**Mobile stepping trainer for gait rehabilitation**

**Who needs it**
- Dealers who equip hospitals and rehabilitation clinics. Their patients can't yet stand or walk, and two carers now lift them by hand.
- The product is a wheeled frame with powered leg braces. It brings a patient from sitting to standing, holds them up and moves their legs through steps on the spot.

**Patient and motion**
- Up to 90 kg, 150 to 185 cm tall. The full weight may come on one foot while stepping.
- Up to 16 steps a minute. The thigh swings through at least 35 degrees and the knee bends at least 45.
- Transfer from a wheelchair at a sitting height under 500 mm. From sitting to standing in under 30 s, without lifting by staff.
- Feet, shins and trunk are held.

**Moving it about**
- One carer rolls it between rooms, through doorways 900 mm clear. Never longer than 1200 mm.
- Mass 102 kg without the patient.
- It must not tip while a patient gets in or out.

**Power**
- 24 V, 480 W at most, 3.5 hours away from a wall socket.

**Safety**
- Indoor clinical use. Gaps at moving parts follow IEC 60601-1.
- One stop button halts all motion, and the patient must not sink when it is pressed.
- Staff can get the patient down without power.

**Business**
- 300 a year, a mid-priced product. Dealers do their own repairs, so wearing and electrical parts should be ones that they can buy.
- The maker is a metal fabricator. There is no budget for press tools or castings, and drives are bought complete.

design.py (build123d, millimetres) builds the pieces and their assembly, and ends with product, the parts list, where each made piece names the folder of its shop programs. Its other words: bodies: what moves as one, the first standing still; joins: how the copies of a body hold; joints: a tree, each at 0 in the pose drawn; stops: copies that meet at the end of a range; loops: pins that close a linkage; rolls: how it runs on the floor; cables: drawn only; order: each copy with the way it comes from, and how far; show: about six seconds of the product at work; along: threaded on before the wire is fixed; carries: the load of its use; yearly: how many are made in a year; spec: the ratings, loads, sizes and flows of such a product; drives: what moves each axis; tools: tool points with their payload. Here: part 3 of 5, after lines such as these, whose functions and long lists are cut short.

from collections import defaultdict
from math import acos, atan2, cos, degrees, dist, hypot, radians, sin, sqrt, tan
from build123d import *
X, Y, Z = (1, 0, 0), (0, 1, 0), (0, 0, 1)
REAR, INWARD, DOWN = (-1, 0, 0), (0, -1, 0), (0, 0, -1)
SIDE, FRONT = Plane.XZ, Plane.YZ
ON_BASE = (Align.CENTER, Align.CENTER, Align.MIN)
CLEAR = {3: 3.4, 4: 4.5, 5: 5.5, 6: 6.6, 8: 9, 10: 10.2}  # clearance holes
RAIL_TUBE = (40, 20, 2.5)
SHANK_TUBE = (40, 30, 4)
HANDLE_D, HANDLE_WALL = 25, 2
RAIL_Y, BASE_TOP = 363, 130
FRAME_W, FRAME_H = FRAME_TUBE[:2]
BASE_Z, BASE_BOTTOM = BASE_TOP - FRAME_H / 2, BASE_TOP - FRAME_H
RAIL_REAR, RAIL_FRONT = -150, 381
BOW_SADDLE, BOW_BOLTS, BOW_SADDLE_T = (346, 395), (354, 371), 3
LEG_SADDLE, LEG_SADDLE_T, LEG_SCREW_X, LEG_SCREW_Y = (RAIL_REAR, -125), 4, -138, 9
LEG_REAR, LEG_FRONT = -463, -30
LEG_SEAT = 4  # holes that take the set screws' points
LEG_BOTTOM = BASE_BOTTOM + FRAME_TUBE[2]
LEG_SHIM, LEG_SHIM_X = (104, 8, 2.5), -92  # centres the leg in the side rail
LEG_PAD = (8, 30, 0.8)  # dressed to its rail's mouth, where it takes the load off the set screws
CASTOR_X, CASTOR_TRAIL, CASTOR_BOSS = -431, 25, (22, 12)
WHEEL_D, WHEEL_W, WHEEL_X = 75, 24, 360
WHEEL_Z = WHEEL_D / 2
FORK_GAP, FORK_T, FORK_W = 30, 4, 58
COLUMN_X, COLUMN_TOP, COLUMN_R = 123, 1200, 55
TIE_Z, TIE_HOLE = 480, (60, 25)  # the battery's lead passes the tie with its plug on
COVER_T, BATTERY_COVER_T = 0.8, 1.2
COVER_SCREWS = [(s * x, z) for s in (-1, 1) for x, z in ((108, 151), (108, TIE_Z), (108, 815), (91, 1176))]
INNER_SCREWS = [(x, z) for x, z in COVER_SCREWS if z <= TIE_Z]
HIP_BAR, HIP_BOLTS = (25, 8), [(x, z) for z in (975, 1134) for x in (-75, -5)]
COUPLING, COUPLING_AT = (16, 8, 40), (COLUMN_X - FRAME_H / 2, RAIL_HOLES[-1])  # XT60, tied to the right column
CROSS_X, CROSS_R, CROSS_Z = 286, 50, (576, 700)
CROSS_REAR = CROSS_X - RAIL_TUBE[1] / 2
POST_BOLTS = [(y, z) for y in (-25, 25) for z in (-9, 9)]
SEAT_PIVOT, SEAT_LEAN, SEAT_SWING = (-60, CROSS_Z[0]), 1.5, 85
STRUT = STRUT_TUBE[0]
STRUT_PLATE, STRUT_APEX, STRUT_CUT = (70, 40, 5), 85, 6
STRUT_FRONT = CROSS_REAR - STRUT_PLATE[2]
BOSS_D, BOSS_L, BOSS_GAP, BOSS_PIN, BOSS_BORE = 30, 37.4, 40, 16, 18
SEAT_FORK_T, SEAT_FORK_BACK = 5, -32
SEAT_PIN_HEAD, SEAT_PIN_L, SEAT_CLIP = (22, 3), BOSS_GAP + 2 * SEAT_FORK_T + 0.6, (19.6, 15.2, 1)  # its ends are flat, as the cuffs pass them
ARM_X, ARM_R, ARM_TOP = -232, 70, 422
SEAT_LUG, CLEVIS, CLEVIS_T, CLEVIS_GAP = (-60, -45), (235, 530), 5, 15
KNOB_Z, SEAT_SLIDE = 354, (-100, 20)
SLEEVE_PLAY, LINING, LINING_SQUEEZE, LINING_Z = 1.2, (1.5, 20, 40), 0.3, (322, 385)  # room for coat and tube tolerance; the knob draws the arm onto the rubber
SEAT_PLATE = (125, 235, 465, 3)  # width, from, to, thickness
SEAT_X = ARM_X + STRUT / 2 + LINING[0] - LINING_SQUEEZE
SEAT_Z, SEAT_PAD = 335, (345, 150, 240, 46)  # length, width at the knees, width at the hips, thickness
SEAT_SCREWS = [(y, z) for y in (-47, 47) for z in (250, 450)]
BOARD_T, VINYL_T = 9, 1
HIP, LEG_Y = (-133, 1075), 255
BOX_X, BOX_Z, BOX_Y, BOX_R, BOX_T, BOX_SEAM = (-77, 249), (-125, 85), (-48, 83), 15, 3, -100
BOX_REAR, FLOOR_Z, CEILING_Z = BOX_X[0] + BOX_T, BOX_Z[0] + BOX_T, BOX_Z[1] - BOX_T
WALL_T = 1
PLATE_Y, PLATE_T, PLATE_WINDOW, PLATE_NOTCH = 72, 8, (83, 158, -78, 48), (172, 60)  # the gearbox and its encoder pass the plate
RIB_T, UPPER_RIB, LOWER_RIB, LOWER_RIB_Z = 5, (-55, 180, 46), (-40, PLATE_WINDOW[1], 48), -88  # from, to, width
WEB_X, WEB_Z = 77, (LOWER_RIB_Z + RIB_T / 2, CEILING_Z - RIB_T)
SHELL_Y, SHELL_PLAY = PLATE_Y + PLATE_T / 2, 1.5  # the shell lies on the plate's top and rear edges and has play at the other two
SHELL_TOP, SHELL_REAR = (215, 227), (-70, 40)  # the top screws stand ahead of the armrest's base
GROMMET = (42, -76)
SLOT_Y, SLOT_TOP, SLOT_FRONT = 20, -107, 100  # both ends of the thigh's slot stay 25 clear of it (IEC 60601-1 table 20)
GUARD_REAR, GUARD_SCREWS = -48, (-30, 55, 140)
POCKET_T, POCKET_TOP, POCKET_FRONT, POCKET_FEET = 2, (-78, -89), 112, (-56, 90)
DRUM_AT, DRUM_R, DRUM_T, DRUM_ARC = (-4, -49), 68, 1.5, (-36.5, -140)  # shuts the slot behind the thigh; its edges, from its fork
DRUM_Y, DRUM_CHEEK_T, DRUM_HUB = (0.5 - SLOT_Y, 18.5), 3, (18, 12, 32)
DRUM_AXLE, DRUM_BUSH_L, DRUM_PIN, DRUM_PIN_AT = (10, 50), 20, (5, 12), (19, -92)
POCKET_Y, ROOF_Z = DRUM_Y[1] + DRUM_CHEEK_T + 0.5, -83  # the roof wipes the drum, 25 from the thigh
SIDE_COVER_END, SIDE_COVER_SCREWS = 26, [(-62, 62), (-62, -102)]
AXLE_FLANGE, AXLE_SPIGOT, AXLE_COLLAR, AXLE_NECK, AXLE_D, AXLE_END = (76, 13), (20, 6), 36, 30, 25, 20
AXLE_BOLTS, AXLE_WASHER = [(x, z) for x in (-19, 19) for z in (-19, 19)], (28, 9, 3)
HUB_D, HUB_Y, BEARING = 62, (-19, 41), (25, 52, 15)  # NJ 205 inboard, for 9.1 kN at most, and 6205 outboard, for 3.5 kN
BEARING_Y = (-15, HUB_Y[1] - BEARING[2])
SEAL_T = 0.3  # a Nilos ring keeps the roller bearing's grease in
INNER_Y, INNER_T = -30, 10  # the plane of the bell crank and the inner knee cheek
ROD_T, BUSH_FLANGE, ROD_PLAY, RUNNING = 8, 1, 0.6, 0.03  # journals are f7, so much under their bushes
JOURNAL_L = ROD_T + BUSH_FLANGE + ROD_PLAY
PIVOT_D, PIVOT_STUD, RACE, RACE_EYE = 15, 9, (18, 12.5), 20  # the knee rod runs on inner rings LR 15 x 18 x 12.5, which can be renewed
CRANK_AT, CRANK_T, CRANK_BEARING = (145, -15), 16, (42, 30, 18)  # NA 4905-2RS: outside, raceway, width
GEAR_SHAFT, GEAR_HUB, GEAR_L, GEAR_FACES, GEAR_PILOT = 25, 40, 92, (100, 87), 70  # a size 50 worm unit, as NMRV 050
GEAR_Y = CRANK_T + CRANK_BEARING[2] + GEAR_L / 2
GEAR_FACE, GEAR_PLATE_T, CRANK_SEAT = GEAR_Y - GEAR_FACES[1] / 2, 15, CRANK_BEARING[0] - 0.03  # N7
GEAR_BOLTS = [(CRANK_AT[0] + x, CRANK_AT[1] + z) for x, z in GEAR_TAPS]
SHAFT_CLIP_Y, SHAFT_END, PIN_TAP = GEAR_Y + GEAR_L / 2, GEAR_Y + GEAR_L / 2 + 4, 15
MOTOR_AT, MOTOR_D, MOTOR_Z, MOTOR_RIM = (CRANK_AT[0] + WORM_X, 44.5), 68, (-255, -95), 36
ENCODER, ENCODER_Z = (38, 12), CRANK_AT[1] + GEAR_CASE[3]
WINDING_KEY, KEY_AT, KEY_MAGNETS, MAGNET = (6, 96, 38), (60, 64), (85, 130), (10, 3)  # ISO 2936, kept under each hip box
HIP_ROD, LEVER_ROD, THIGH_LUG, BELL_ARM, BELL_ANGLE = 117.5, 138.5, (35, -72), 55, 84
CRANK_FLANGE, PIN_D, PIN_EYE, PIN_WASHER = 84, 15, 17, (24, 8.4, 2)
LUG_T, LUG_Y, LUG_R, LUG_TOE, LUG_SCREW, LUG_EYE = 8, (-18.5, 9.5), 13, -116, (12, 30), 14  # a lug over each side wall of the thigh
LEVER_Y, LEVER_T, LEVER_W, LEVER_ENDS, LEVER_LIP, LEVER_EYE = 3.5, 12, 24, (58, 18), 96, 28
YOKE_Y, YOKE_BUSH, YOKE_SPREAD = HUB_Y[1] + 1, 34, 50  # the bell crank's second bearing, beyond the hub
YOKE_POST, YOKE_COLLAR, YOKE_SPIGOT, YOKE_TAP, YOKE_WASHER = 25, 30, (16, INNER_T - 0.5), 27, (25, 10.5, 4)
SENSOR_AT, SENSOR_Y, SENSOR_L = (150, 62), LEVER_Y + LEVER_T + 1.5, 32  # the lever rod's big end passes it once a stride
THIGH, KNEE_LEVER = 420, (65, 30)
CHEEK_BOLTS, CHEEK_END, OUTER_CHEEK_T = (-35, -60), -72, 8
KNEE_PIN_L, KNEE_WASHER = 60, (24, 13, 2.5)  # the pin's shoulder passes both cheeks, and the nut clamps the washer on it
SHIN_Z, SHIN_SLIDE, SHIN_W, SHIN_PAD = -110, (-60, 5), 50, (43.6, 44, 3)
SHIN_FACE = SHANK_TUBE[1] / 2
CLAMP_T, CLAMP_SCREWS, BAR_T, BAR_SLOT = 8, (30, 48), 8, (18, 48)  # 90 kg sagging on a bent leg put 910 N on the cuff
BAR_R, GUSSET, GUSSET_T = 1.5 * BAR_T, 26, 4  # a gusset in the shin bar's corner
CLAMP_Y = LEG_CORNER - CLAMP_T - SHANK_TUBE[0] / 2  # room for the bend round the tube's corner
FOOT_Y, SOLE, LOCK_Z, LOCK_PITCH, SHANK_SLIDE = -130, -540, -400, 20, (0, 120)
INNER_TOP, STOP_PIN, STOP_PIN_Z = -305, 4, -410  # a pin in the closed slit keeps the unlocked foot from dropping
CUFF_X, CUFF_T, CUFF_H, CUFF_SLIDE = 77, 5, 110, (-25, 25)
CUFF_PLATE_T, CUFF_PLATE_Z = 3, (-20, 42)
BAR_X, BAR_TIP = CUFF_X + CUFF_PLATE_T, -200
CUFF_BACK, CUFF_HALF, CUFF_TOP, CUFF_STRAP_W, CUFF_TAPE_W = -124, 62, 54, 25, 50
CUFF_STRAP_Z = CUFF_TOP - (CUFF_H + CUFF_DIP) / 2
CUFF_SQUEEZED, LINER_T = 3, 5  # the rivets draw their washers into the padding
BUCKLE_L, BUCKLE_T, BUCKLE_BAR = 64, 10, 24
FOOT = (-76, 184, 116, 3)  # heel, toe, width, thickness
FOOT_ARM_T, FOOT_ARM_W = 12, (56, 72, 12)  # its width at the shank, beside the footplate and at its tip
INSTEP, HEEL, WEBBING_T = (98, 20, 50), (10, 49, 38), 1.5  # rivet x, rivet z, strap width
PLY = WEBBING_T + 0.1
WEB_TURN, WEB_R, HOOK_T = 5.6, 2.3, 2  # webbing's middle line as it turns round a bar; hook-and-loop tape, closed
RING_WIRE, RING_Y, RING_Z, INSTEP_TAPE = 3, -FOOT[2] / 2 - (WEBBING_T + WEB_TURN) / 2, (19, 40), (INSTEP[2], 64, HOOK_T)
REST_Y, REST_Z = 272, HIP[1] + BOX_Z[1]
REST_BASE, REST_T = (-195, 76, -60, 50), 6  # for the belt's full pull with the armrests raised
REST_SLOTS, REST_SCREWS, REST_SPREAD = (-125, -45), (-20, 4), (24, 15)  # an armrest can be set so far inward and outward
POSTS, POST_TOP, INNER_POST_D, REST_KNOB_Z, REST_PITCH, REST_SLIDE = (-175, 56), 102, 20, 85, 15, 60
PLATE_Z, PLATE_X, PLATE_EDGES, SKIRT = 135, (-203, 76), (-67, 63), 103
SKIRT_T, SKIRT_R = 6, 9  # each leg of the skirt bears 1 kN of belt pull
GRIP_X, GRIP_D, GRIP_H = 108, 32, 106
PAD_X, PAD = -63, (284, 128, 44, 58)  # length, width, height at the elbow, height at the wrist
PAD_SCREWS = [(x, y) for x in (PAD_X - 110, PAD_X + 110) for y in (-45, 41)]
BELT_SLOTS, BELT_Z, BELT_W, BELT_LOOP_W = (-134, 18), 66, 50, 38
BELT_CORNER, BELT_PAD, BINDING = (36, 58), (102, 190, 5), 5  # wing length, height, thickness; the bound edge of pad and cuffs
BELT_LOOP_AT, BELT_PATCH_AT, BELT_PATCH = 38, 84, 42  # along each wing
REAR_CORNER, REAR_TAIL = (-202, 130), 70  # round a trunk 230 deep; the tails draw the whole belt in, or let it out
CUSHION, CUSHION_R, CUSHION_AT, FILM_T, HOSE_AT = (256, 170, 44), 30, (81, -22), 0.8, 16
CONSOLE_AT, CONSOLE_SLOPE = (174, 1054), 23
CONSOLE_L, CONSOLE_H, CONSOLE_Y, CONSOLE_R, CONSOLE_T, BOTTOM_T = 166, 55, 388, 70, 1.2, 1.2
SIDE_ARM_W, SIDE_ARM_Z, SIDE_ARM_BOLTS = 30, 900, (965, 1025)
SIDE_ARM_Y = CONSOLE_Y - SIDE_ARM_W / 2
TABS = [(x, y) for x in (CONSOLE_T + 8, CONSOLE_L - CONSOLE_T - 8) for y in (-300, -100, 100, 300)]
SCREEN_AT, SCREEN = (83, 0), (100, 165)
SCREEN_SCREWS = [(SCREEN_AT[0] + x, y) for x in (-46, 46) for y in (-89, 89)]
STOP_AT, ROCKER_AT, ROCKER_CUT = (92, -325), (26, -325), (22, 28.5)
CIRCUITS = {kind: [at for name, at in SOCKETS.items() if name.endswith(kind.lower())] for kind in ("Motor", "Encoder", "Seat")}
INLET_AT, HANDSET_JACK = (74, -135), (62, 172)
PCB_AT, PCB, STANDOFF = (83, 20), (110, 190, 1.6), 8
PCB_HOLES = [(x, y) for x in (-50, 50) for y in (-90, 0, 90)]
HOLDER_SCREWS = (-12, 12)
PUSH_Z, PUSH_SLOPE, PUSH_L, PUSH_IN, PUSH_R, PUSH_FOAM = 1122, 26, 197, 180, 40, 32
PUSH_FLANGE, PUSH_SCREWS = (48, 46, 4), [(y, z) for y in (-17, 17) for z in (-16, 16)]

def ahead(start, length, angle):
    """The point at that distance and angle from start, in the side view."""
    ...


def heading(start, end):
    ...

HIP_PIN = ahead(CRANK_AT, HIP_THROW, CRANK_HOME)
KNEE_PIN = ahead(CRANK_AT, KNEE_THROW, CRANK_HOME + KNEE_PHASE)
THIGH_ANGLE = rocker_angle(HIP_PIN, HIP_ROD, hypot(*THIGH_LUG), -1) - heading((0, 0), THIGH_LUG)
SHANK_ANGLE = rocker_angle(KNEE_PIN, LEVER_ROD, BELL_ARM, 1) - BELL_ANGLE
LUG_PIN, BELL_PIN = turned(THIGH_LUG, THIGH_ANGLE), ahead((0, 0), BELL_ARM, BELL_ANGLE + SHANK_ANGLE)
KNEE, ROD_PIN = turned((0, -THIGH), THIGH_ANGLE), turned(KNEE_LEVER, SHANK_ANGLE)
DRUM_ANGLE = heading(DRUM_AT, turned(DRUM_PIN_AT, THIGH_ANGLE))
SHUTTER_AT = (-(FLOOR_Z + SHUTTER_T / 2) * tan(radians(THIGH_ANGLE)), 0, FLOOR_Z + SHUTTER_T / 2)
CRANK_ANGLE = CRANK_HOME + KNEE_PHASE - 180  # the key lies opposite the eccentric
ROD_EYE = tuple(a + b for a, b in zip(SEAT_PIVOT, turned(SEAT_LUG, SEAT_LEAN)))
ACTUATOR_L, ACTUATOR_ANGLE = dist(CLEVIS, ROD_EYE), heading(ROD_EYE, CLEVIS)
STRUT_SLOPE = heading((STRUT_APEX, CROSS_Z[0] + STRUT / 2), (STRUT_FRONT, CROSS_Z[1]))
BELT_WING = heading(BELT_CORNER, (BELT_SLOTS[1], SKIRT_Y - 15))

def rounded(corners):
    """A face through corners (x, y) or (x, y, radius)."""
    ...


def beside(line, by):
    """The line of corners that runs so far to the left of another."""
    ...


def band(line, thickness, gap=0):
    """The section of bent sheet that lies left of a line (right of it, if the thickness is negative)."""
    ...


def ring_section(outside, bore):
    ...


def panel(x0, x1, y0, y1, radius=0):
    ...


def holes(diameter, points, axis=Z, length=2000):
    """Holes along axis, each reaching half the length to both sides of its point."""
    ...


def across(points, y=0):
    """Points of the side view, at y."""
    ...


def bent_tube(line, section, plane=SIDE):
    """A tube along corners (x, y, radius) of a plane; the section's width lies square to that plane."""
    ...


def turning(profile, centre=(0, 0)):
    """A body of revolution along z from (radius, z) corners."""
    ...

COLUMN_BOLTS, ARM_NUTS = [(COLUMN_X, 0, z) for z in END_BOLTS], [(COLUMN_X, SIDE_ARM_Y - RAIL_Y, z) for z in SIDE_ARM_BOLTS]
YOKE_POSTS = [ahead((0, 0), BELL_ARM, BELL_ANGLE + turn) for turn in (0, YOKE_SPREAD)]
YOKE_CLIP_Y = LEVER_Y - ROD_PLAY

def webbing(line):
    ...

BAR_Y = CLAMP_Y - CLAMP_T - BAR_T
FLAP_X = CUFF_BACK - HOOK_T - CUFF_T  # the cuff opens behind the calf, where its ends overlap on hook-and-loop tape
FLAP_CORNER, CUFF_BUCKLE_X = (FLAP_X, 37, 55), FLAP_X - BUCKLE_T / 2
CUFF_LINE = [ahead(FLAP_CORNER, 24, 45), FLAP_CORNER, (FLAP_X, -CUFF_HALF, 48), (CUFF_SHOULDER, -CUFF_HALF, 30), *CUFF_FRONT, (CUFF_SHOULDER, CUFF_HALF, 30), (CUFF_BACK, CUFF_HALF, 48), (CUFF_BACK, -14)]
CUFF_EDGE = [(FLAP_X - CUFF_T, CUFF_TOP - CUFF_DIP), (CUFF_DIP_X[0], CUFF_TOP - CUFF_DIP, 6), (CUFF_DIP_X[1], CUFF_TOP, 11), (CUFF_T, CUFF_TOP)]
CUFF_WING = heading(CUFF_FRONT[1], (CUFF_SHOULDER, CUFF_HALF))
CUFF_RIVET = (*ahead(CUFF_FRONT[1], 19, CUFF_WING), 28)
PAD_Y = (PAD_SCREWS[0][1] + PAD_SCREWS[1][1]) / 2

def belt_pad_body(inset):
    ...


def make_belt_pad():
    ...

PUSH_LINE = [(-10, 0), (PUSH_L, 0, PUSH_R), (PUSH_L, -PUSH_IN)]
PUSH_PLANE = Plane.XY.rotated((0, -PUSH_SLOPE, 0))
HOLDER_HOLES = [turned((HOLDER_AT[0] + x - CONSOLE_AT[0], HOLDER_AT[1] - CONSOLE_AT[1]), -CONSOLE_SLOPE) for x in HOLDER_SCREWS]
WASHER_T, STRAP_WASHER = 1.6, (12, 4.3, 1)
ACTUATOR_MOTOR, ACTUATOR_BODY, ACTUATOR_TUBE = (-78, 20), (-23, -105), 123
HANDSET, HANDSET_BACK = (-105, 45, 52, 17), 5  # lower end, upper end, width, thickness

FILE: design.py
def make_handset_holder():
    low, _, width, thickness = HANDSET
    with BuildPart() as holder:
        extrude(panel(low - 2, 14, -width / 2 - 2, width / 2 + 2, 2), HANDSET_BACK + thickness + 2)
        extrude(Plane.XY.offset(2) * panel(low + 8, 20, -width / 2 + 4, width / 2 - 4), 30, mode=Mode.SUBTRACT)
        extrude(Plane.XY.offset(HANDSET_BACK) * panel(low, 20, -width / 2, width / 2), thickness, mode=Mode.SUBTRACT)
        extrude(Plane.XY.offset(HANDSET_BACK) * panel(low + 8, -12, -width, width), 30, mode=Mode.SUBTRACT)
        extrude(Plane.XY.offset(HANDSET_BACK) * panel(low - 4, low + 9, -9, 9), 30, mode=Mode.SUBTRACT)
        holes(CLEAR[4], [(0, y, 0) for y in HOLDER_SCREWS])
    return holder.part


def make_handset():
    low, high, width, thickness = HANDSET
    with BuildPart() as handset:
        extrude(Plane.XY.offset(HANDSET_BACK) * panel(low, high, -width / 2, width / 2, 9), thickness)
        fillet(handset.edges().group_by(Axis.Z)[-1], 2)
        with BuildSketch(Plane.XY.offset(HANDSET_BACK + thickness / 2)):  # the seam of its two shells
            add(panel(low - 1, high + 1, -width, width))
            add(panel(low + 0.5, high - 0.5, 0.5 - width / 2, width / 2 - 0.5, 8.5), mode=Mode.SUBTRACT)
        extrude(amount=0.6, mode=Mode.SUBTRACT)
    return handset.part


def handset_spot(diameter):
    with BuildPart() as key:
        Cylinder(diameter / 2, 0.6, align=ON_BASE)
    return key.part


COIL_TURNS, COIL_PITCH = 40, 6


def make_coiled_lead():
    with BuildPart() as coil:
        turning([(0, 0), *[corner for turn in range(COIL_TURNS) for corner in ((4.5, COIL_PITCH * turn), (8, COIL_PITCH * (turn + 0.5)))], (4.5, COIL_PITCH * COIL_TURNS), (0, COIL_PITCH * COIL_TURNS)])
    return coil.part


def make_foam_grip():
    with BuildPart() as grip:
        turning([(HANDLE_D / 2, 2), (GRIP_D / 2, 2), (GRIP_D / 2, GRIP_H, 2), (0, GRIP_H), (0, GRIP_H - 3), (HANDLE_D / 2, GRIP_H - 3)])
    return grip.part


def make_handle_foam():
    with BuildPart() as foam:
        bent_tube([(PUSH_L - PUSH_R - 2, 0), *PUSH_LINE[1:]], ring_section(PUSH_FOAM, HANDLE_D), Plane.XY)
        cap = [(0, 0), (PUSH_FOAM / 2, 0), (PUSH_FOAM / 2, 4, 2), (12, 4), (12, 3), (10.5, 3), (10.5, 4), (0, 4)]  # a ring is sunk in its end
        revolve(Pos(*PUSH_LINE[-1]) * rounded([(radius, -out, *corner) for radius, out, *corner in cap]), Axis((*PUSH_LINE[-1], 0), Y))
    return foam.part


def buckle(width):
    """Closed, with a ladder lock at each end."""
    end, half = BUCKLE_L / 2, width / 2 + 4
    with BuildPart() as part:
        extrude(FRONT * rounded([(-end, -half, 3), (-8, -half, 3), (0, 4 - half, 8), (8, -half, 3), (end, -half, 3), (end, half, 3), (8, half, 3), (0, half - 4, 8), (-8, half, 3), (-end, half, 3)]), BUCKLE_T / 2, both=True)
        with Locations((0, -end, 0), (0, end, 0)):
            Box(BUCKLE_T, 2 * (end - BUCKLE_BAR + 4), width + 0.5, mode=Mode.SUBTRACT)
        with Locations((0, -BUCKLE_BAR, 0), (0, BUCKLE_BAR, 0)):
            Cylinder(WEB_R - WEBBING_T / 2, width + 2)
    return part.part


def make_strap_ring():
    """The origin is the instep strap's."""
    half = (INSTEP[2] + RING_WIRE) / 2 + 2
    with BuildPart() as loop:
        path = (SIDE.offset(-RING_Y) * panel(-half, half, *RING_Z, RING_WIRE)).outer_wire()
        with BuildSketch(Plane(path @ 0, z_dir=path % 0)):
            Circle(RING_WIRE / 2)
        sweep(path=path)
    return loop.part


def make_ring_tab():
    """Folded round the ring and riveted through both plies."""
    near, far, top = RING_Y + WEB_TURN / 2, RING_Y - WEB_TURN / 2, RING_Z[0] + WEB_R
    with BuildPart() as tab:
        extrude(FRONT * webbing([(near, -12), (near, top, WEB_R), (far, top, WEB_R), (far, top - 6, 4), (near - PLY, 8, 4), (near - PLY, -12)]), INSTEP[2] / 2, both=True)
        holes(4.2, [(0, 0, 0)], Y)
    return tab.part


def make_cuff_tape():
    with BuildPart() as strip:
        extrude(band([*CUFF_LINE[:2], (FLAP_X, CUFF_LINE[-1][1])], HOOK_T, CUFF_T), CUFF_TAPE_W / 2, both=True)
    return strip.part


def make_cuff_binding():
    with BuildPart() as binding:
        extrude(band(CUFF_LINE, CUFF_T + 1, -1), BINDING / 2, both=True)
    return binding.part

def make_cuff_top_binding():
    with BuildPart() as binding:
        extrude(band(CUFF_LINE, CUFF_T + 1, -1), CUFF_H)
        extrude(SIDE * band(CUFF_EDGE, -BINDING), 2 * CUFF_HALF, both=True, mode=Mode.INTERSECT)
    return binding.part


def make_pad_binding():
    with BuildPart() as binding:
        add(belt_pad_body(0))
        add(make_belt_pad(), mode=Mode.SUBTRACT)
    return binding.part


def make_hand_pump():
    """Hose, release valve and bulb; the origin is where the hose enters the cushion."""
    with BuildPart() as pump:
        turning([(2, 8), (3.5, 8), (3.5, -200), (6, -202), (6, -222), (10, -232, 20), (21, -266, 30), (14, -294, 10), (0, -296), (0, -288), (16, -266), (2, -226)])
        with Locations(Plane((5, 0, -212), z_dir=X)):
            Cylinder(6, 9, align=ON_BASE)
    return pump.part


TIE_X, TIE_Y, SEAT_CABLE_D = 175, (105, 290), 6


def cable_tie(plane, corners):
    """Drawn tight round corners that run clockwise."""
    with BuildPart() as tie:
        extrude(plane * rounded(beside([corners[-1], *corners, corners[0]], 1)[1:-1]), 1.8, both=True)
        extrude(plane * rounded(corners), 1.8, both=True, mode=Mode.SUBTRACT)
    return tie.part


def make_rail_tie():
    x, top, under = RAIL_TUBE[1] / 2, RAIL_TUBE[0] / 2, -RAIL_TUBE[0] / 2 - SEAT_CABLE_D - 1
    return cable_tie(SIDE, [(x, top, 4), (x, under, 6), (-x, under, 6), (-x, top, 4)])


def make_upright_tie():
    """Passes a spare hole of the column and holds the coupling by its waist."""
    half = [(FRAME_H / 2, 3, 1), (FRAME_H / 2, FRAME_W / 2, 4), (COUPLING[0] / 2 - 1, FRAME_W / 2 + COUPLING[1] - 1, 0.5)]
    return cable_tie(Plane.XY, [(-x, *rest) for x, *rest in half] + half[::-1])


# Where each copy goes, on which body, and in which order. Screws and cap nuts in the base, hip boxes, leg braces and seat strut are set with threadlocker.

PLACES, BODIES, JOINS, ORDER = defaultdict(list), defaultdict(list, frame=[]), [], []
HAND = {1: "left", -1: "right"}


def datum(point, y=0, angle=0):
    """A frame at a point of the side view, turned from x toward z."""
    return Pos(point[0], y, point[1]) * Rot(0, -angle, 0)


def spot(frame, point):
    return tuple(round(v, 3) for v in (frame * Pos(point)).position)


def aim(frame, way):
    return tuple(round(v, 5) for v in (frame * Pos(way)).position - frame.position)


class Bench:
    """The steps of one sub-assembly. Points and directions are given for the left side; on the right, their y is turned round."""

    def __init__(self, name, side=1, body="frame", frame=Location()):
        self.name, self.side, self.steps = name, side, []
        self.on(body, frame)

    def on(self, body, frame=None):
        self.body, self.frame = body, self.frame if frame is None else frame
        return self

    def flip(self, vector):
        return vector[0], self.side * vector[1], vector[2]

    def copy(self, piece, point=(0, 0, 0), axis=Z, along=None, body=None):
        """One more copy, its z along axis and its x along the other direction."""
        plane = Plane(self.flip(point), x_dir=self.flip(along or (Z if abs(axis[0]) > 0.8 and not axis[2] else X)), z_dir=self.flip(axis))
        PLACES[piece].append(self.frame * plane.location)
        name = f"{piece}-{len(PLACES[piece])}"
        BODIES[body or self.body].append(name)
        return name

    def step(self, names, way=Z, travel=60, **words):
        self.steps.append({"put": names, **({} if words.keys() & {"in_place", "along", "path"} else {"from": aim(self.frame, self.flip(way)), "travel": travel}), **words})

    def put(self, piece, *points, axis=Z, along=None, way=None, travel=60, to=(), by="weld", **words):
        """Copies that come from way (else along their own axis), joined to the copies in to."""
        names = [self.copy(piece, point, axis, along) for point in points or [(0, 0, 0)]]
        self.step(names, way or axis, travel, **words)
        JOINS.extend([name, other, by] for name in names for other in ([to] if isinstance(to, str) else to))
        return names[0]

    def screw(self, piece, axis, *points):
        length = piece.rpartition("x")[2]
        return self.put(piece, *points, axis=axis, travel=int(length) + 3 if length.isdigit() else 18)

    def take(self, bench, way=Z, travel=60, **words):
        ORDER.append({"group": bench.name, "steps": bench.steps})
        self.step(["@" + bench.name], way, travel, **words)


def side_frame(s):
    bench = Bench(f"{HAND[s]} side frame", s, frame=Pos(0, s * RAIL_Y, 0))
    rail = bench.put("Side rail", (0, 0, BASE_Z))
    bench.put("Leg saddle", (0, 0, BASE_Z), to=rail)
    bench.put("Bow sleeve", *[(x, s * FRAME_W / 2, BASE_Z) for x in BOW_BOLTS], axis=(0, -s, 0), way=(0, s, 0), to=rail)
    for y in (1, -1):
        bench.put("Wheel cheek", (WHEEL_X, y * (FORK_GAP + FORK_T) / 2, WHEEL_Z), way=DOWN, to=rail)
    hoop = bench.put(f"{HAND[s].title()} column hoop", to=rail)
    bench.put("Column sleeve", *COLUMN_BOLTS, axis=REAR, way=X, to=hoop)
    tie = bench.put("Column tie", (0, 0, TIE_Z), way=Y, to=hoop)
    bench.put("Hip bar", *[(0, LEG_Y + PLATE_Y + PLATE_T - RAIL_Y, z) for _, z in HIP_BOLTS[::2]], axis=(0, 0, s), way=INWARD, to=hoop)
    bench.put("Brace", way=(1, 0, 1), to=[rail, hoop])
    bench.put("Loop handle", way=REAR, to=hoop)
    bench.put("Rivet nut M5", *[(COLUMN_X, y, PUSH_Z + z) for y, z in PUSH_SCREWS], axis=REAR, way=X, to=hoop, by="crimp")
    bench.put("Rivet nut M8", *ARM_NUTS, axis=REAR, way=X, to=hoop, by="crimp")
    for screws, y in ((COVER_SCREWS, 1), (INNER_SCREWS, -1)):
        bench.put("Rivet nut M4", *across(screws, y * FRAME_W / 2), axis=(0, -y, 0), way=(0, y, 0), travel=15, to=hoop, by="crimp")
    if s < 0:
        for way in (Z, DOWN):
            bench.put("Tie grommet", (TIE_HOLE[0], 0, TIE_Z + way[2] * FRAME_H / 2), axis=way, travel=10, to=tie, by="snap")
    return bench


def front_frame():
    bench = Bench("front frame")
    lower = bench.put("Cross rail", (0, 0, CROSS_Z[0]))
    post = bench.put("Centre post", (CROSS_X, 0, CROSS_Z[0] + RAIL_TUBE[0] / 2), to=lower)
    upper = bench.put("Cross rail", (0, 0, CROSS_Z[1]), to=post)
    for rail, height in zip((lower, upper), CROSS_Z):
        bench.put("Rail sleeve", *[(CROSS_REAR, y, height + z) for y, z in POST_BOLTS], axis=X, way=REAR, to=rail)
    bench.put("End plate", *[(COLUMN_X, s * RAIL_Y, 0) for s in HAND], way=REAR, to=[lower, upper])
    return bench


def front_bow():
    bench = Bench("bow", frame=Pos(0, 0, BASE_Z))
    bench.put("Bow saddle", *[(0, s * RAIL_Y, 0) for s in HAND], to=bench.put("Bow"))
    return bench


def running_gear(main, s):
    hand, frame = HAND[s], Pos(0, s * RAIL_Y, 0)
    main.on("frame", frame)
    saddle = FRAME_W / 2 + 0.3 + BOW_SADDLE_T
    main.screw("Screw M6x65", Y, *[(x, saddle, BASE_Z) for x in BOW_BOLTS])
    main.screw("Washer M6", INWARD, *[(x, -saddle, BASE_Z) for x in BOW_BOLTS])
    main.screw("Cap nut M6", INWARD, *[(x, -saddle - WASHER_T, BASE_Z) for x in BOW_BOLTS])
    leg = Bench(f"{hand} rear leg", s, frame=frame)
    tube = leg.put("Rear leg", (0, 0, LEG_BOTTOM + RAIL_TUBE[1] / 2))
    leg.put("Castor boss", (CASTOR_X, 0, LEG_BOTTOM), axis=DOWN, to=tube)
    for y in (1, -1):
        leg.put("Leg shim", (LEG_SHIM_X, y * RAIL_TUBE[0] / 2, LEG_BOTTOM + RAIL_TUBE[1] / 2), axis=(0, y, 0), to=tube)
    leg.put("Leg pad", (RAIL_REAR + LEG_PAD[0] / 2, 0, LEG_BOTTOM + RAIL_TUBE[1]), to=tube)
    leg.put("Plug 40x20", (LEG_REAR, 0, LEG_BOTTOM + RAIL_TUBE[1] / 2), axis=REAR, along=Y, to=tube, by="press")
    main.take(leg, REAR, 150)
    main.screw("Cone screw M6x8", Z, *[(LEG_SCREW_X, y, LEG_BOTTOM + RAIL_TUBE[1] + 8.75 - LEG_SEAT / 2) for y in (-LEG_SCREW_Y, LEG_SCREW_Y)])
    parts = {"Castor head": "frame", "Castor fork": f"{hand} castor", "Castor axle": f"{hand} castor", "Castor pedal": f"{hand} castor", "Castor wheel": f"{hand} rear wheel"}
    rivets = [main.copy("Castor rivet", (CASTOR_X - CASTOR_TRAIL + 4, 21 * y, WHEEL_Z + 30), (0, y, 0), body=f"{hand} castor") for y in (1, -1)]
    main.step([*[main.copy(piece, (CASTOR_X, 0, LEG_BOTTOM - CASTOR_BOSS[1]), body=body) for piece, body in parts.items()], *rivets], DOWN, 30)
    axle = (WHEEL_X, 0, WHEEL_Z)
    main.step([main.copy("Front wheel hub", axle, Y), main.copy("Front wheel", axle, body=f"{hand} front wheel")], DOWN, 80)
    main.screw("Screw M8x50", Y, (WHEEL_X, FORK_GAP / 2 + FORK_T, WHEEL_Z))
    main.screw("Lock nut M8", INWARD, (WHEEL_X, -FORK_GAP / 2 - FORK_T, WHEEL_Z))


def pivot_boss(bench, z, tube):
    return bench.put("Pivot boss", (0, -BOSS_L / 2, z), axis=Y, way=DOWN if z else REAR, to=tube)


def boss_bushes(bench, z, boss):
    for y in (1, -1):
        bench.put("Bush 16x12", (0, y * BOSS_L / 2, z), axis=(0, y, 0), to=boss, by="press")


def bushed_rod(s, piece, frame, length, face, way, *bushes):
    """A rod that runs beside the face at that y; its bushes' flanges lie against the face."""
    name = f"{HAND[s]} {piece.lower()}"
    bench, near = Bench(name, s, name, frame), face + way * (BUSH_FLANGE + ROD_PLAY / 2)
    rod = bench.put(piece, (0, near + way * ROD_T / 2, 0))
    for bush, x in zip(bushes, (0, length)):
        bench.put(bush, (x, near, 0), axis=(0, -way, 0), to=rod, by="press")
    return bench


def pivot_pin(bench, face, plate):
    """A pin welded into a knee lever, and its hardened ring; they stand out of the face at that y."""
    bench.put("Pivot pin", *across([KNEE_LEVER], face - INNER_T), axis=Y, travel=15, to=plate)
    bench.put("Pin race", *across([KNEE_LEVER], face), axis=Y, travel=25)


def rod_keeper(bench, face, nut):
    """The nut clamps washer and ring, clear of the rod."""
    bench.screw("Pin washer", Y, *across([KNEE_LEVER], face + RACE[1]))
    bench.screw(nut, Y, *across([KNEE_LEVER], face + RACE[1] + PIN_WASHER[2]))


def thigh(s, hip, frame):
    bench = Bench(f"{HAND[s]} thigh", s, f"{HAND[s]} thigh", frame)
    tube = bench.put("Thigh")
    hub = bench.put("Hip hub", (0, HUB_Y[0], 0), axis=Y, way=Z, to=tube)
    boss = pivot_boss(bench, -THIGH, tube)
    lugs = [bench.put(piece, (0, y + LUG_T / 2, 0), path=[aim(frame, (60, 0, -60))], to=[tube, hub]) for piece, y in zip(("Thigh lug", "Outer thigh lug"), LUG_Y)]
    bench.put("Drum pin", *across([DRUM_PIN_AT], LUG_Y[1]), axis=Y, travel=20, to=lugs[1], by="press")
    shutter = bench.on(f"{HAND[s]} shutter", hip).copy("Shutter", SHUTTER_AT, (0, 0, s))
    bench.on(f"{HAND[s]} thigh", frame).step([shutter], DOWN, THIGH)
    boss_bushes(bench, -THIGH, boss)
    bench.rings = []
    for kind, y, way in zip(("Hip roller bearing", "Hip bearing"), BEARING_Y, (INWARD, Y)):
        if way == Y:
            bench.step([bench.copy("Bearing spacer", (0, BEARING_Y[0] + BEARING[2], 0), Y, body="frame")], Y, 50)
        rings = [bench.copy(f"{kind} outer", (0, y, 0), Y), bench.copy(f"{kind} inner", (0, y, 0), Y, body="frame")]
        bench.step(rings, way, 30)
        JOINS.append([rings[0], hub, "press"])
        bench.rings.append(rings[1])
    return bench


def drum(s, frame):
    bench, (inner, outer) = Bench(f"{HAND[s]} drum", s, f"{HAND[s]} drum", frame), DRUM_Y
    cheek = bench.put("Drum cheek", (0, outer + DRUM_CHEEK_T / 2, 0))
    bench.put("Drum rim", (0, (inner + outer) / 2, 0), way=INWARD, to=cheek)
    hub = bench.put("Drum hub", (0, outer, 0), axis=Y, to=cheek)
    bench.put("Bush 10x20", (0, outer + DRUM_HUB[2] - DRUM_BUSH_L, 0), axis=Y, to=hub, by="press")
    return bench


def foot(s, frame):
    bench = Bench(f"{HAND[s]} foot", s, f"{HAND[s]} foot", frame)
    half = FOOT[2] / 2 + WEBBING_T
    arm = bench.put("Foot arm", (0, 0, SOLE - FOOT[3] - FOOT_ARM_T / 2), axis=(0, 0, s))
    bench.tube = bench.put("Inner shank", to=arm)
    bench.put("Footplate", (0, FOOT_Y, SOLE), to=arm)
    instep, heel = ((x, FOOT_Y, SOLE + z) for x, z, _ in (INSTEP, HEEL))
    bench.put("Heel strap", heel, way=REAR)
    loop, tab = (bench.copy(piece, instep, along=(s, 0, 0)) for piece in ("Strap ring", "Ring tab"))
    bench.step([loop, tab], INWARD)
    strap = bench.put("Instep strap", instep, along=(s, 0, 0), to=loop, by="tie", in_place="threaded")
    bench.put("Instep tape", (*instep[:2], instep[2] + RING_Z[1] + (WEBBING_T + HOOK_T - WEB_TURN) / 2), way=X, to=strap, by="sew")
    for (x, _, z), y, rivet, out in ((heel, 1, "Strap rivet", half), (heel, -1, "Strap rivet", half), (instep, 1, "Strap rivet", half), (instep, -1, "Cuff rivet", half + WEBBING_T)):
        bench.screw("Strap washer", (0, y, 0), (x, FOOT_Y + y * out, z))
        bench.put(rivet, (x, FOOT_Y + y * (out + STRAP_WASHER[2]), z), axis=(0, y, 0), travel=15)
    return bench


def cuff(s, frame):
    bench = Bench(f"{HAND[s]} cuff", s, f"{HAND[s]} cuff", frame)
    plate = bench.put("Cuff plate")
    bench.put("Cuff key", (CUFF_PLATE_T, 0, SHIN_W / 2 + 4.2), axis=X, to=plate)
    bench.put("Cuff stud", axis=X, way=REAR, travel=25, to=plate, by="press")
    wrap = Bench(f"{HAND[s]} cuff wrap", body=bench.body, frame=frame)
    cloth = wrap.put("Cuff")
    wrap.put("Cuff tape", (0, 0, CUFF_STRAP_Z), travel=120, to=cloth, by="sew")
    wrap.put("Cuff top binding", way=Z, travel=20, to=cloth, by="sew")
    wrap.put("Cuff binding", (0, 0, CUFF_TOP - CUFF_H + BINDING / 2), way=DOWN, travel=20, to=cloth, by="sew")
    catch = wrap.put("Cuff buckle", (CUFF_BUCKLE_X, 0, CUFF_STRAP_Z), way=REAR)
    for up in (Z, DOWN):
        JOINS.append([wrap.put("Cuff strap", (0, 0, CUFF_STRAP_Z), axis=up, to=cloth, by="sew", in_place="threaded"), catch, "tie"])
    bench.take(wrap, REAR)
    x_out, y_out = ahead(CUFF_RIVET, CUFF_PLATE_T, CUFF_WING - 90)
    for y in (1, -1):
        out = Vector(sin(radians(CUFF_WING)), -y * cos(radians(CUFF_WING)))
        head = Vector(x_out, y * y_out, CUFF_RIVET[2])
        bench.screw("Strap washer", tuple(-out), tuple(head - out * (CUFF_PLATE_T + CUFF_SQUEEZED)))
        bench.put("Cuff rivet", tuple(head), axis=tuple(out), travel=15)
    bench.put("Cuff liner", path=[aim(frame, (-20, 0, 0)), aim(frame, (0, 0, 120))], to=cloth, by="sew")
    return bench


def shank(s, frame):
    hand = HAND[s]
    bench = Bench(f"{hand} shank", s, f"{hand} shank", frame)
    tube = bench.put("Outer shank")
    bench.put("Knee block", to=tube)
    bench.put("Lock boss", (SHIN_FACE, 0, LOCK_Z), axis=X, to=tube)
    lower = foot(s, frame)
    bench.take(lower, DOWN, 180)
    bench.on(f"{hand} foot").put("Stop pin", (0, -SHANK_TUBE[0] / 2, STOP_PIN_Z), axis=Y, to=lower.tube, by="press")
    bench.on(f"{hand} shank lock").put("Cam bolt M6x40", (-SHIN_FACE, 0, LOCK_Z), axis=REAR, along=DOWN)
    return bench


def knee_joint(bench, s, frame):
    hand, half = HAND[s], SHANK_TUBE[0] / 2
    lever_arm = Bench(f"{hand} knee lever", s, f"{hand} shank", frame)
    pivot_pin(lever_arm, -half, lever_arm.put("Inner knee cheek", (0, -half - INNER_T / 2, 0)))
    bench.on(f"{hand} shank", frame).take(shank(s, frame), DOWN, 100)
    bench.take(lever_arm, INWARD)
    bench.put("Outer knee cheek", (0, half + OUTER_CHEEK_T / 2, 0), way=Y, travel=30)
    bench.put("Shoulder screw 16x60", (0, INNER_Y, 0), axis=INWARD, travel=80)
    bench.screw("Washer M12", Y, (0, INNER_Y + KNEE_PIN_L, 0))
    bench.screw("Cap nut M12", Y, (0, INNER_Y + KNEE_PIN_L + KNEE_WASHER[2], 0))
    bench.screw("Cheek bolt M8x65", INWARD, *[(0, INNER_Y, z) for z in CHEEK_BOLTS])
    bench.screw("Cap nut M8", Y, *[(0, half + OUTER_CHEEK_T, z) for z in CHEEK_BOLTS])
    rod_keeper(bench, -half, "Cap nut M8")


def shin_bracket(bench, s, frame):
    bench.on(f"{HAND[s]} shin bracket", frame * Pos(0, 0, SHIN_Z)).put("Shin clamp", axis=(0, 0, s), way=REAR, travel=100)
    arm = Bench(f"{HAND[s]} shin bar", s, bench.body, bench.frame)
    arm.put("Shin gusset", (BAR_X, BAR_Y, (SHIN_W - GUSSET_T) / 2), axis=(0, 0, s), way=Z, to=arm.put("Shin bar", axis=(0, 0, s)))
    bench.take(arm, INWARD)
    bench.screw("Screw M6x25", INWARD, *[(x, BAR_Y, 0) for x in CLAMP_SCREWS])
    bench.screw("Lock nut M6", Y, (CLAMP_SCREWS[0], CLAMP_Y, 0))
    bench.put("Shin pad", (SHIN_FACE, 0, 0), way=Y)
    bench.put("Cam bolt M6x50", (-SHIN_FACE - CLAMP_T, 0, 0), axis=REAR, along=DOWN)
    bench.screw("Cam nut", X, (SHIN_FACE + SHIN_PAD[2], 0, 0))
    bench.put("Wing knob", (CLAMP_SCREWS[1], CLAMP_Y, 0), axis=Y, along=Z, travel=15)
    bench.take(cuff(s, bench.frame * Pos(CUFF_X, s * FOOT_Y, 0)), REAR, 200)
    bench.on(f"{HAND[s]} cuff").put("Wing knob", (BAR_X + BAR_T, FOOT_Y, 0), axis=X)


def drive_plate(s, frame):
    bench, inner = Bench(f"{HAND[s]} drive plate", s, frame=frame), GEAR_FACE - GEAR_PLATE_T
    plate = bench.put("Drive plate", (0, SHELL_Y, 0))
    upper = bench.put("Upper rib", (0, PLATE_Y - UPPER_RIB[2] / 2, CEILING_Z - RIB_T / 2), way=INWARD, to=plate)
    lower = bench.put("Lower rib", (0, PLATE_Y - LOWER_RIB[2] / 2, LOWER_RIB_Z), way=INWARD, to=plate)
    web = bench.put("Plate web", (WEB_X, (GEAR_FACE + PLATE_Y) / 2, 0), way=INWARD, to=[plate, upper, lower])
    bench.seat = bench.put(f"{HAND[s].title()} gear plate", *across([CRANK_AT], GEAR_FACE), way=INWARD, to=[web, upper, lower])
    bench.put("Outer pocket wall", (0, POCKET_Y + POCKET_T / 2, 0), way=INWARD, to=lower)
    bench.put("Drum axle", *across([DRUM_AT], PLATE_Y + PLATE_T), axis=INWARD, to=plate, by="press")
    bench.put("Home sensor", *across([SENSOR_AT], SENSOR_Y), axis=Y, way=INWARD)
    bench.screw("Sensor nut", INWARD, *across([SENSOR_AT], inner))
    bench.screw("Sensor nut", Y, *across([SENSOR_AT], GEAR_FACE))
    return bench


def crankshaft(s, hip, frame, seat):
    """The lever rod's bearing is pressed on first, by its inner ring, while the back of the crank's flange lies on an anvil."""
    bench = Bench(f"{HAND[s]} crankshaft", s, f"{HAND[s]} crank", frame)
    crank = bench.put(f"{HAND[s].title()} crank", axis=Y)
    bench.take(lever_rod(s, hip * datum(KNEE_PIN, 0, heading(KNEE_PIN, BELL_PIN)), crank), INWARD)
    bench.on(bench.body, hip).put("Snap ring", *across([KNEE_PIN], LEVER_Y), axis=INWARD, travel=25)
    bench.on(bench.body, frame)
    rings = [bench.copy("Crank bearing outer", (0, CRANK_T, 0), Y, body="frame"), bench.copy("Crank bearing inner", (0, CRANK_T, 0), Y)]
    bench.step(rings, Y, 130)
    JOINS.extend([[rings[0], seat, "press"], [rings[1], crank, "press"]])
    bench.put("Key", axis=Y, way=X, travel=15)
    return bench


def lever_rod(s, frame, crank):
    bench = Bench(f"{HAND[s]} lever rod", s, f"{HAND[s]} lever rod", frame)
    rod = bench.put("Lever rod", (0, LEVER_Y, 0), axis=Y)
    bench.put("Bush 25x12", (LEVER_ROD, LEVER_Y, 0), axis=Y, to=rod, by="press")
    rings = [bench.copy("Eccentric bearing outer", (0, LEVER_Y, 0), Y), bench.copy("Eccentric bearing inner", (0, LEVER_Y, 0), Y, body=f"{HAND[s]} crank")]
    bench.step(rings, INWARD, 30)
    JOINS.extend([[rings[0], rod, "press"], [rings[1], crank, "press"]])
    return bench


def yoke_screws(bench, face, way):
    """Each draws a plate against a post's shoulder, at 65 N m."""
    bench.screw("Yoke washer", (0, way, 0), *across(YOKE_POSTS, face))
    bench.screw("Cap screw M10x25", (0, way, 0), *across(YOKE_POSTS, face + way * YOKE_WASHER[2]))


def yoke(s, frame):
    bench = Bench(f"{HAND[s]} yoke", s, f"{HAND[s]} bell crank", frame)
    bench.put("Bush 30x10", (0, YOKE_Y, 0), axis=Y, to=bench.put("Yoke arm", (0, YOKE_Y + INNER_T / 2, 0)), by="press")
    bench.put("Yoke post", *across(YOKE_POSTS), axis=Y, way=INWARD)
    yoke_screws(bench, YOKE_Y + INNER_T, 1)
    return bench


def hip_shell(s, frame):
    bench = Bench(f"{HAND[s]} hip shell", s, frame=frame)
    hood = bench.put(f"{HAND[s].title()} hip hood")
    floor = bench.put(f"{HAND[s].title()} hip floor", way=DOWN, to=hood)
    pocket = bench.put("Inner pocket wall", (0, -SLOT_Y - POCKET_T / 2, 0), way=INWARD, to=[hood, floor])
    bench.put("Pocket roof", (0, 0, ROOF_Z), axis=(0, 0, s), way=Y, travel=120, to=[pocket, hood])
    bench.wall = bench.put("Hip wall", (0, BOX_Y[0] - WALL_T / 2, 0), way=INWARD, to=[hood, floor])
    bench.put("Grommet", (BOX_X[1], *GROMMET), axis=X, to=hood, by="snap")
    bench.put("Rivet nut M6", *[(x - HIP[0], REST_Y - LEG_Y + y, BOX_Z[1]) for x in REST_SLOTS for y in REST_SCREWS], axis=DOWN, way=Z, travel=15, to=hood, by="crimp")
    return bench


def leg(s):
    """The hip drive on its plate, with the whole leg brace."""
    hand, hip = HAND[s], datum(HIP, s * LEG_Y)
    crank, upper, bell, knee = hip * datum(CRANK_AT, 0, CRANK_ANGLE), hip * datum((0, 0), 0, THIGH_ANGLE), hip * datum((0, 0), 0, SHANK_ANGLE), hip * datum(KNEE, 0, SHANK_ANGLE)
    bench, back, cheek = Bench(f"{hand} leg", s, frame=hip), PLATE_Y + PLATE_T, INNER_Y + INNER_T
    carrier = drive_plate(s, hip)
    bench.take(carrier)
    axle = bench.put("Hip axle", (0, PLATE_Y, 0), axis=INWARD, travel=80)
    bench.screw("Cap screw M6x20", INWARD, *across(AXLE_BOLTS, PLATE_Y - AXLE_FLANGE[1]))
    unit = [bench.copy(f"{hand.title()} gearbox", *across([CRANK_AT], GEAR_Y)), bench.copy("Hip motor", (*MOTOR_AT, MOTOR_Z[1])), bench.copy("Encoder", (MOTOR_AT[0], GEAR_Y, ENCODER_Z))]
    bench.step([*unit, bench.on(f"{hand} crank", crank).copy("Gear shaft", (0, GEAR_Y, 0), Y)], Y, 120)
    bench.on("frame", hip).screw("Screw M8x25", INWARD, *across(GEAR_BOLTS, GEAR_FACE - GEAR_PLATE_T))
    bench.guard = bench.put("Hip guard", (0, 0, FLOOR_Z - BOX_T / 2), axis=(0, 0, s), way=DOWN, travel=140)
    bench.screw("Screw M4x10", DOWN, *[(x, SHELL_Y, BOX_Z[0]) for x in GUARD_SCREWS])
    bench.take(yoke(s, bell), INWARD, 120)
    bench.on(f"{hand} crank", crank).take(crankshaft(s, hip, crank, carrier.seat), INWARD, 140)
    bench.put("Circlip 25", (0, SHAFT_CLIP_Y, 0), axis=Y, travel=15)
    bench.on("frame", hip).put("Shaft cap", *across([CRANK_AT], GEAR_Y + GEAR_FACES[1] / 2), axis=Y, travel=20, to=unit[0], by="press")
    bench.take(drum(s, hip * datum(DRUM_AT, 0, DRUM_ANGLE)), INWARD, 100)
    limb = thigh(s, hip, upper)
    bench.take(limb, INWARD, 120)
    JOINS.extend([inner_ring, axle, "press"] for inner_ring in limb.rings)
    bench.put("Grease ring", (0, BEARING_Y[0], 0), axis=INWARD, travel=25)
    bench.put("Circlip 25", (0, BEARING_Y[0] - SEAL_T, 0), axis=INWARD, travel=25)
    bench.on(f"{hand} bell crank").put("Circlip 25", *across([BELL_PIN], YOKE_CLIP_Y), axis=INWARD, travel=35)
    link = bushed_rod(s, "Hip rod", hip * datum(HIP_PIN, 0, heading(HIP_PIN, LUG_PIN)), HIP_ROD, 0, -1, "Bush 15x9", "Bush 12x9")
    bench.take(link, INWARD, turn={"at": spot(hip, *across([HIP_PIN])), "axis": INWARD, "angle": 22})
    bench.on(f"{hand} crank").screw("Pin washer", INWARD, *across([HIP_PIN], -JOURNAL_L))
    bench.screw("Screw M8x12", INWARD, *across([HIP_PIN], -JOURNAL_L - PIN_WASHER[2]))
    bench.on(f"{hand} thigh").put("Shoulder screw 12x30", *across([LUG_PIN], LUG_Y[1] - LUG_SCREW[1]), axis=INWARD)
    rocker = Bench(f"{hand} bell crank", s, f"{hand} bell crank", bell)
    arms = rocker.put("Bell crank", (0, INNER_Y + INNER_T / 2, 0))
    pivot_pin(rocker, cheek, arms)
    rocker.put("Bush 20x11", (0, cheek, 0), axis=Y, to=arms, by="press")
    rocker.take(bushed_rod(s, "Knee rod", hip * datum(ROD_PIN, 0, THIGH_ANGLE - 90), THIGH, cheek, 1, "Bush 18x12", "Bush 18x12"), Y)
    rod_keeper(rocker, cheek, "Thin nut M8")
    bench.on(f"{hand} bell crank", bell).take(rocker, INWARD)
    yoke_screws(bench, INNER_Y, -1)
    bench.on("frame", hip).screw("Axle washer", INWARD, (0, INNER_Y - ROD_PLAY, 0))
    bench.screw("Screw M8x16", INWARD, (0, INNER_Y - ROD_PLAY - AXLE_WASHER[2], 0))
    bench.on("frame", hip).put("Hip side cover", (0, back + COVER_T / 2, 0), way=Y)
    bench.screw("Screw M4x6", Y, *across(SIDE_COVER_SCREWS, back + COVER_T))
    shell = hip_shell(s, hip)
    bench.on("frame", hip).take(shell, INWARD, 160)
    bench.screw("Screw M4x10", Z, *[(x, SHELL_Y, BOX_Z[1]) for x in SHELL_TOP])
    bench.screw("Screw M4x10", REAR, *[(BOX_X[0], SHELL_Y, z) for z in SHELL_REAR])
    knee_joint(bench, s, knee)
    shin_bracket(bench, s, knee)
    bench.wall = shell.wall
    return bench


def winding_key(main, s, guard):
    """Without power, and with the stop button down, it winds a leg home, out of the seat's way: 188 turns at most, at 0.5 N m. Only then is the seat let down."""
    main.on("frame", datum(HIP, s * LEG_Y))
    magnets = [main.put("Key magnet", (x, KEY_AT[1], BOX_Z[0]), axis=DOWN, travel=10, to=guard, by="glue") for x in KEY_MAGNETS]
    main.put("Winding key", (*KEY_AT, BOX_Z[0] - MAGNET[1] - WINDING_KEY[0] / 2), axis=(0, 0, s), way=DOWN, travel=20, to=magnets, by="magnet")


def upholstery(name, piece, body, frame, screws):
    bench = Bench(name, body=body, frame=frame)
    board = bench.put(f"{piece} board")
    bench.put("Tee nut", *[(x, y, BOARD_T) for x, y in screws], to=board, by="press")
    bench.put(f"{piece} foam", to=board, by="glue")
    bench.put(f"{piece} cover", travel=80, to=board, by="glue")
    return bench

def seat(main):
    pivot, arm_frame, ram = datum(SEAT_PIVOT), datum(SEAT_PIVOT, 0, SEAT_LEAN), datum(CLEVIS, 0, ACTUATOR_ANGLE)
    cheeks, pin = [(CLEVIS_GAP + CLEVIS_T) / 2 * y for y in (1, -1)], CLEVIS_GAP / 2 + CLEVIS_T
    strut = Bench("seat strut", frame=pivot)
    lower = strut.put("Lower strut")
    boss = pivot_boss(strut, 0, lower)
    upper = strut.on("frame", datum((STRUT_APEX, CROSS_Z[0] + STRUT / 2), 0, STRUT_SLOPE)).put("Upper strut", to=lower)
    for z, tube in zip(CROSS_Z, (lower, upper)):
        strut.on("frame", Location()).put("Strut plate", (STRUT_FRONT, 0, z), way=X, to=tube)
    for y in cheeks:
        strut.put("Clevis cheek", *across([CLEVIS], y), way=DOWN, to=lower)
    boss_bushes(strut.on("frame", pivot), 0, boss)
    arm = Bench("seat arm", body="seat arm", frame=arm_frame)
    tube = arm.put("Seat arm")
    arm.put("Seat fork", way=X, to=tube)
    for y in cheeks:
        arm.put("Seat lug", *across([SEAT_LUG], y), way=DOWN, to=tube)
    strut.on("seat arm", arm_frame).take(arm, REAR, 100)
    strut.put("Seat pin", (0, -BOSS_GAP / 2 - SEAT_FORK_T, 0), axis=Y, way=INWARD)
    strut.put("Circlip 16", (0, SEAT_PIN_L - BOSS_GAP / 2 - SEAT_FORK_T, 0), axis=Y, travel=10)
    strut.on("actuator", ram)
    strut.step([strut.copy("Actuator housing"), strut.copy("Actuator tube"), strut.copy("Release lever"), strut.copy("Actuator motor", (*ACTUATOR_MOTOR, -28)), strut.copy("Actuator rod", (-ACTUATOR_L, 0, 0), body="actuator rod")], DOWN, 100)
    for body, (x, z) in (("frame", CLEVIS), ("seat arm", ROD_EYE)):
        strut.on(body, Location()).screw("Shoulder screw 10x25", INWARD, (x, -pin, z))
        strut.screw("Lock nut M8", Y, (x, pin, z))
    main.on("frame", Location()).take(strut, REAR, 700)
    bolts = [(y, rail + z) for rail in CROSS_Z for y, z in POST_BOLTS]
    main.screw("Screw M6x30", X, *[(CROSS_X + RAIL_TUBE[1] / 2, y, z) for y, z in bolts])
    main.screw("Cap nut M6", REAR, *[(STRUT_FRONT, y, z) for y, z in bolts])
    carrier = Bench("seat", body="seat", frame=arm_frame)
    plate = carrier.put("Seat plate", (SEAT_X, 0, 0))
    carrier.put("Seat sleeve", (SEAT_X, 0, KNOB_Z), way=REAR, to=plate)
    carrier.put("Seat boss", (SEAT_X + 0.5, 0, KNOB_Z), axis=X, to=plate)
    for z, way in zip(LINING_Z, (DOWN, Z)):
        carrier.put("Seat lining", (SEAT_X - LINING[0] / 2, 0, z), way=way, to=plate, by="glue")
    on_plate = Plane((SEAT_X + SEAT_PLATE[3], 0, SEAT_Z), x_dir=Z, z_dir=X).location
    carrier.take(upholstery("seat pad", "Seat", "seat", arm_frame * on_plate, [(z - SEAT_Z, y) for y, z in SEAT_SCREWS]), X)
    carrier.screw("Washer M6", REAR, *[(SEAT_X, y, z) for y, z in SEAT_SCREWS])
    carrier.screw("Screw M6x12", REAR, *[(SEAT_X - WASHER_T, y, z) for y, z in SEAT_SCREWS])
    main.on("seat", arm_frame).take(carrier, Z, 300)
    main.screw("Washer M8", REAR, (ARM_X - STRUT / 2, 0, KNOB_Z))
    main.put("Seat knob", (ARM_X - STRUT / 2 - WASHER_T, 0, KNOB_Z), axis=REAR)
    main.on("seat arm").put("Plug 30x30", (ARM_X, 0, ARM_TOP), travel=110, to=tube, by="press")


def push_handle_set(main, s):
    frame = Pos(COLUMN_X + PUSH_FLANGE[2], s * RAIL_Y, PUSH_Z)
    bench = Bench(f"{HAND[s]} push handle", s, frame=frame)
    tube = bench.put(f"{HAND[s].title()} push handle", way=X, to=bench.put("Push flange", (-PUSH_FLANGE[2], 0, 0)))
    foam = bench.on("frame", frame * PUSH_PLANE.location).copy("Handle foam", axis=(0, 0, s))
    bench.step([foam], along=tube)
    JOINS.append([foam, tube, "glue"])
    main.on("frame", frame).take(bench, X, 100)
    for y, z in PUSH_SCREWS:
        main.put("Screw M5x16", (0, y, z), axis=X, path=[(17, 0, 0), main.flip((0, 3 * y, 0))])


CONSOLE = datum(CONSOLE_AT, 0, CONSOLE_SLOPE)


def console():
    bench = Bench("console", frame=CONSOLE)
    rim = bench.put("Console rim")
    back = bench.put("Console back", way=REAR, to=rim)
    for wall, tabs in ((back, TABS[:4]), (rim, TABS[4:])):
        bench.put("Console tab", *[(x, y, BOTTOM_T) for x, y in tabs], way=DOWN, to=wall)
    top = bench.put("Console top", (0, 0, CONSOLE_H - CONSOLE_T), to=[rim, back])
    for s in HAND:
        arm, cheek_y = Bench(f"{HAND[s]} console arm", s, frame=Pos(0, s * SIDE_ARM_Y, 0)), (SIDE_ARM_W - CONSOLE_T) / 2
        strip = arm.put("Arm back")
        arm.put("Arm spacer", *[(COLUMN_X + CONSOLE_T, 0, z) for z in SIDE_ARM_BOLTS], axis=X, to=strip)
        front = arm.put("Arm front", way=X, to=strip)
        cheeks = [arm.put("Arm cheek", (0, y * cheek_y, 0), way=(0, y, 0), to=[strip, front]) for y in (1, -1)]
        bench.take(arm, REAR)
        JOINS.extend([[cheeks[0], rim, "weld"], [cheeks[1], back, "weld"], [strip, top, "weld"]])
    bench.put("Rivet nut M4", *across(HOLDER_HOLES, CONSOLE_Y), axis=INWARD, way=Y, travel=15, to=rim, by="crimp")
    bench.put("Standoff", *[(x, y, CONSOLE_H) for x, y in SCREEN_SCREWS], axis=DOWN, way=Z, to=top, by="press")
    bench.step([bench.copy(piece, (*SCREEN_AT, CONSOLE_H)) for piece in ("Screen", "Screen glass")], DOWN, 80)
    bench.screw("Screw M3x6", DOWN, *[(x, y, CONSOLE_H - STANDOFF - PCB[2]) for x, y in SCREEN_SCREWS])
    bench.step([bench.copy(piece, (*STOP_AT, CONSOLE_H)) for piece in ("Stop button", "Stop button head")])
    bench.put("Panel nut M16", (*STOP_AT, CONSOLE_H - CONSOLE_T), axis=DOWN, travel=70)
    bench.step([bench.copy(piece, (*ROCKER_AT, CONSOLE_H)) for piece in ("Rocker switch", "Rocker")])
    JOINS.append(["Rocker switch-1", top, "snap"])
    tray = Bench("console tray", frame=CONSOLE)
    plate, posts = tray.put("Console bottom"), [(PCB_AT[0] + x, PCB_AT[1] + y) for x, y in PCB_HOLES]
    tray.put("Standoff", *[(x, y, 0) for x, y in posts], way=DOWN, to=plate, by="press")
    tray.put("Control board", (*PCB_AT, STANDOFF))
    tray.screw("Screw M3x6", Z, *[(x, y, STANDOFF + PCB[2]) for x, y in posts])
    for socket, d, points in (*[(f"{kind} socket", 16, at) for kind, at in CIRCUITS.items()], ("Power inlet", 20, [INLET_AT]), ("Handset socket", 12, [HANDSET_JACK])):
        tray.put(socket, *[(x, y, BOTTOM_T) for x, y in points], axis=DOWN, way=Z)
        tray.screw(f"Panel nut M{d}", DOWN, *[(x, y, 0) for x, y in points])
    bench.take(tray, DOWN)
    bench.screw("Screw M4x6", DOWN, *[(x, y, 0) for x, y in TABS])
    return bench


# A knob's stud passes a hole of the inner post and bears on its far wall
REST_KNOB_L, REST_KNOB_TIP = 30, sqrt((INNER_POST_D / 2 - HANDLE_WALL)**2 - 2.4**2)


def armrest(main, s):
    hand, frame = HAND[s], Pos(0, s * REST_Y, REST_Z)
    stand = Bench(f"{hand} armrest stand", s, frame=frame)
    base = stand.put("Armrest base", (0, 0, REST_T / 2), axis=(0, 0, s))
    for x in POSTS:
        post = stand.put("Outer post", (x, 0, 0), along=INWARD, to=base)
        stand.put("Post boss", (x, -10.6, REST_KNOB_Z), axis=INWARD, to=post)
    main.on("frame", frame).take(stand)
    screws = [(x, y) for x in REST_SLOTS for y in REST_SCREWS]
    main.screw("Washer M6", Z, *[(x, y, REST_T) for x, y in screws])
    main.screw("Screw M6x20", Z, *[(x, y, REST_T + WASHER_T) for x, y in screws])
    rest = Bench(f"{hand} armrest", s, "armrests", frame)
    plate = rest.put(f"{hand.title()} armrest plate", (0, 0, PLATE_Z))
    rest.put("Inner post", *[(x, 0, 0) for x in POSTS], along=INWARD, way=DOWN, travel=120, to=plate)
    tube = rest.put("Grip tube", (GRIP_X, 0, PLATE_Z + SKIRT_T), to=plate)
    rest.put("Foam grip", (GRIP_X, 0, PLATE_Z + SKIRT_T), travel=120, to=tube, by="glue")
    rest.take(upholstery(f"{hand} arm pad", "Arm pad", "armrests", frame * Pos(PAD_X, s * PAD_Y, PLATE_Z + SKIRT_T), [(x - PAD_X, y - PAD_Y) for x, y in PAD_SCREWS]), Z, 120)
    rest.screw("Screw M6x12", DOWN, *[(x, y, PLATE_Z) for x, y in PAD_SCREWS])
    main.take(rest, Z, 150)
    for x, end in zip(POSTS, ("rear", "front")):
        main.on(f"{hand} {end} knob").put("Armrest knob", (x, REST_KNOB_TIP - REST_KNOB_L, REST_KNOB_Z), axis=INWARD, travel=REST_KNOB_L)


def on_wings(distance):
    """For each wing of the belt pad, a point on its outer face and the way out."""
    x, y = ahead(ahead(BELT_CORNER, distance, BELT_WING), WEBBING_T / 2, BELT_WING + 90)
    return [((x, s * y, 0), (sin(radians(BELT_WING)), -s * cos(radians(BELT_WING)), 0)) for s in HAND]


def belts(main):
    """Pad and belt are sewn on the bench; the belt's ends are then threaded, and it comes off the same way."""
    frame = Pos(0, 0, REST_Z + BELT_Z)
    belt = Bench("trunk belt", body="armrests", frame=frame)
    pad = belt.put("Belt pad")
    belt.put("Pad binding", to=pad, by="sew", in_place="wound")
    for point, out in on_wings(BELT_LOOP_AT):
        belt.put("Belt loop", point, along=out, way=out, to=pad, by="sew")
    webbing_run = belt.put("Trunk belt", to=pad, by="sew", in_place="threaded")
    for point, out in on_wings(BELT_PATCH_AT):
        belt.put("Belt patch", point, along=out, way=out, travel=20, to=webbing_run, by="sew")
    main.on("armrests", frame).put("Buckle", (REAR_CORNER[0] - WEB_TURN / 2, 0, 0), way=REAR)
    main.take(belt, in_place="threaded")


def air_cushion(main, s, wall):
    frame, y = datum(HIP, s * LEG_Y), BOX_Y[0] - WALL_T
    bench, (x, z) = Bench(f"{HAND[s]} air cushion", s, frame=frame), CUSHION_AT
    back = bench.put("Cushion back", (x, y, z), axis=INWARD, along=(s, 0, 0))
    front = bench.put("Cushion front", (x, y - FILM_T, z), axis=INWARD, along=(s, 0, 0), to=back)  # high-frequency seam
    mouth = (x, y - FILM_T - HOSE_AT, z - CUSHION[1] / 2)
    port = bench.put("Hose port", mouth, way=DOWN, to=front)
    bench.put("Hand pump", mouth, way=DOWN, to=port, by="glue")
    main.on("frame", frame).take(bench, INWARD)
    JOINS.append([back, wall, "glue"])
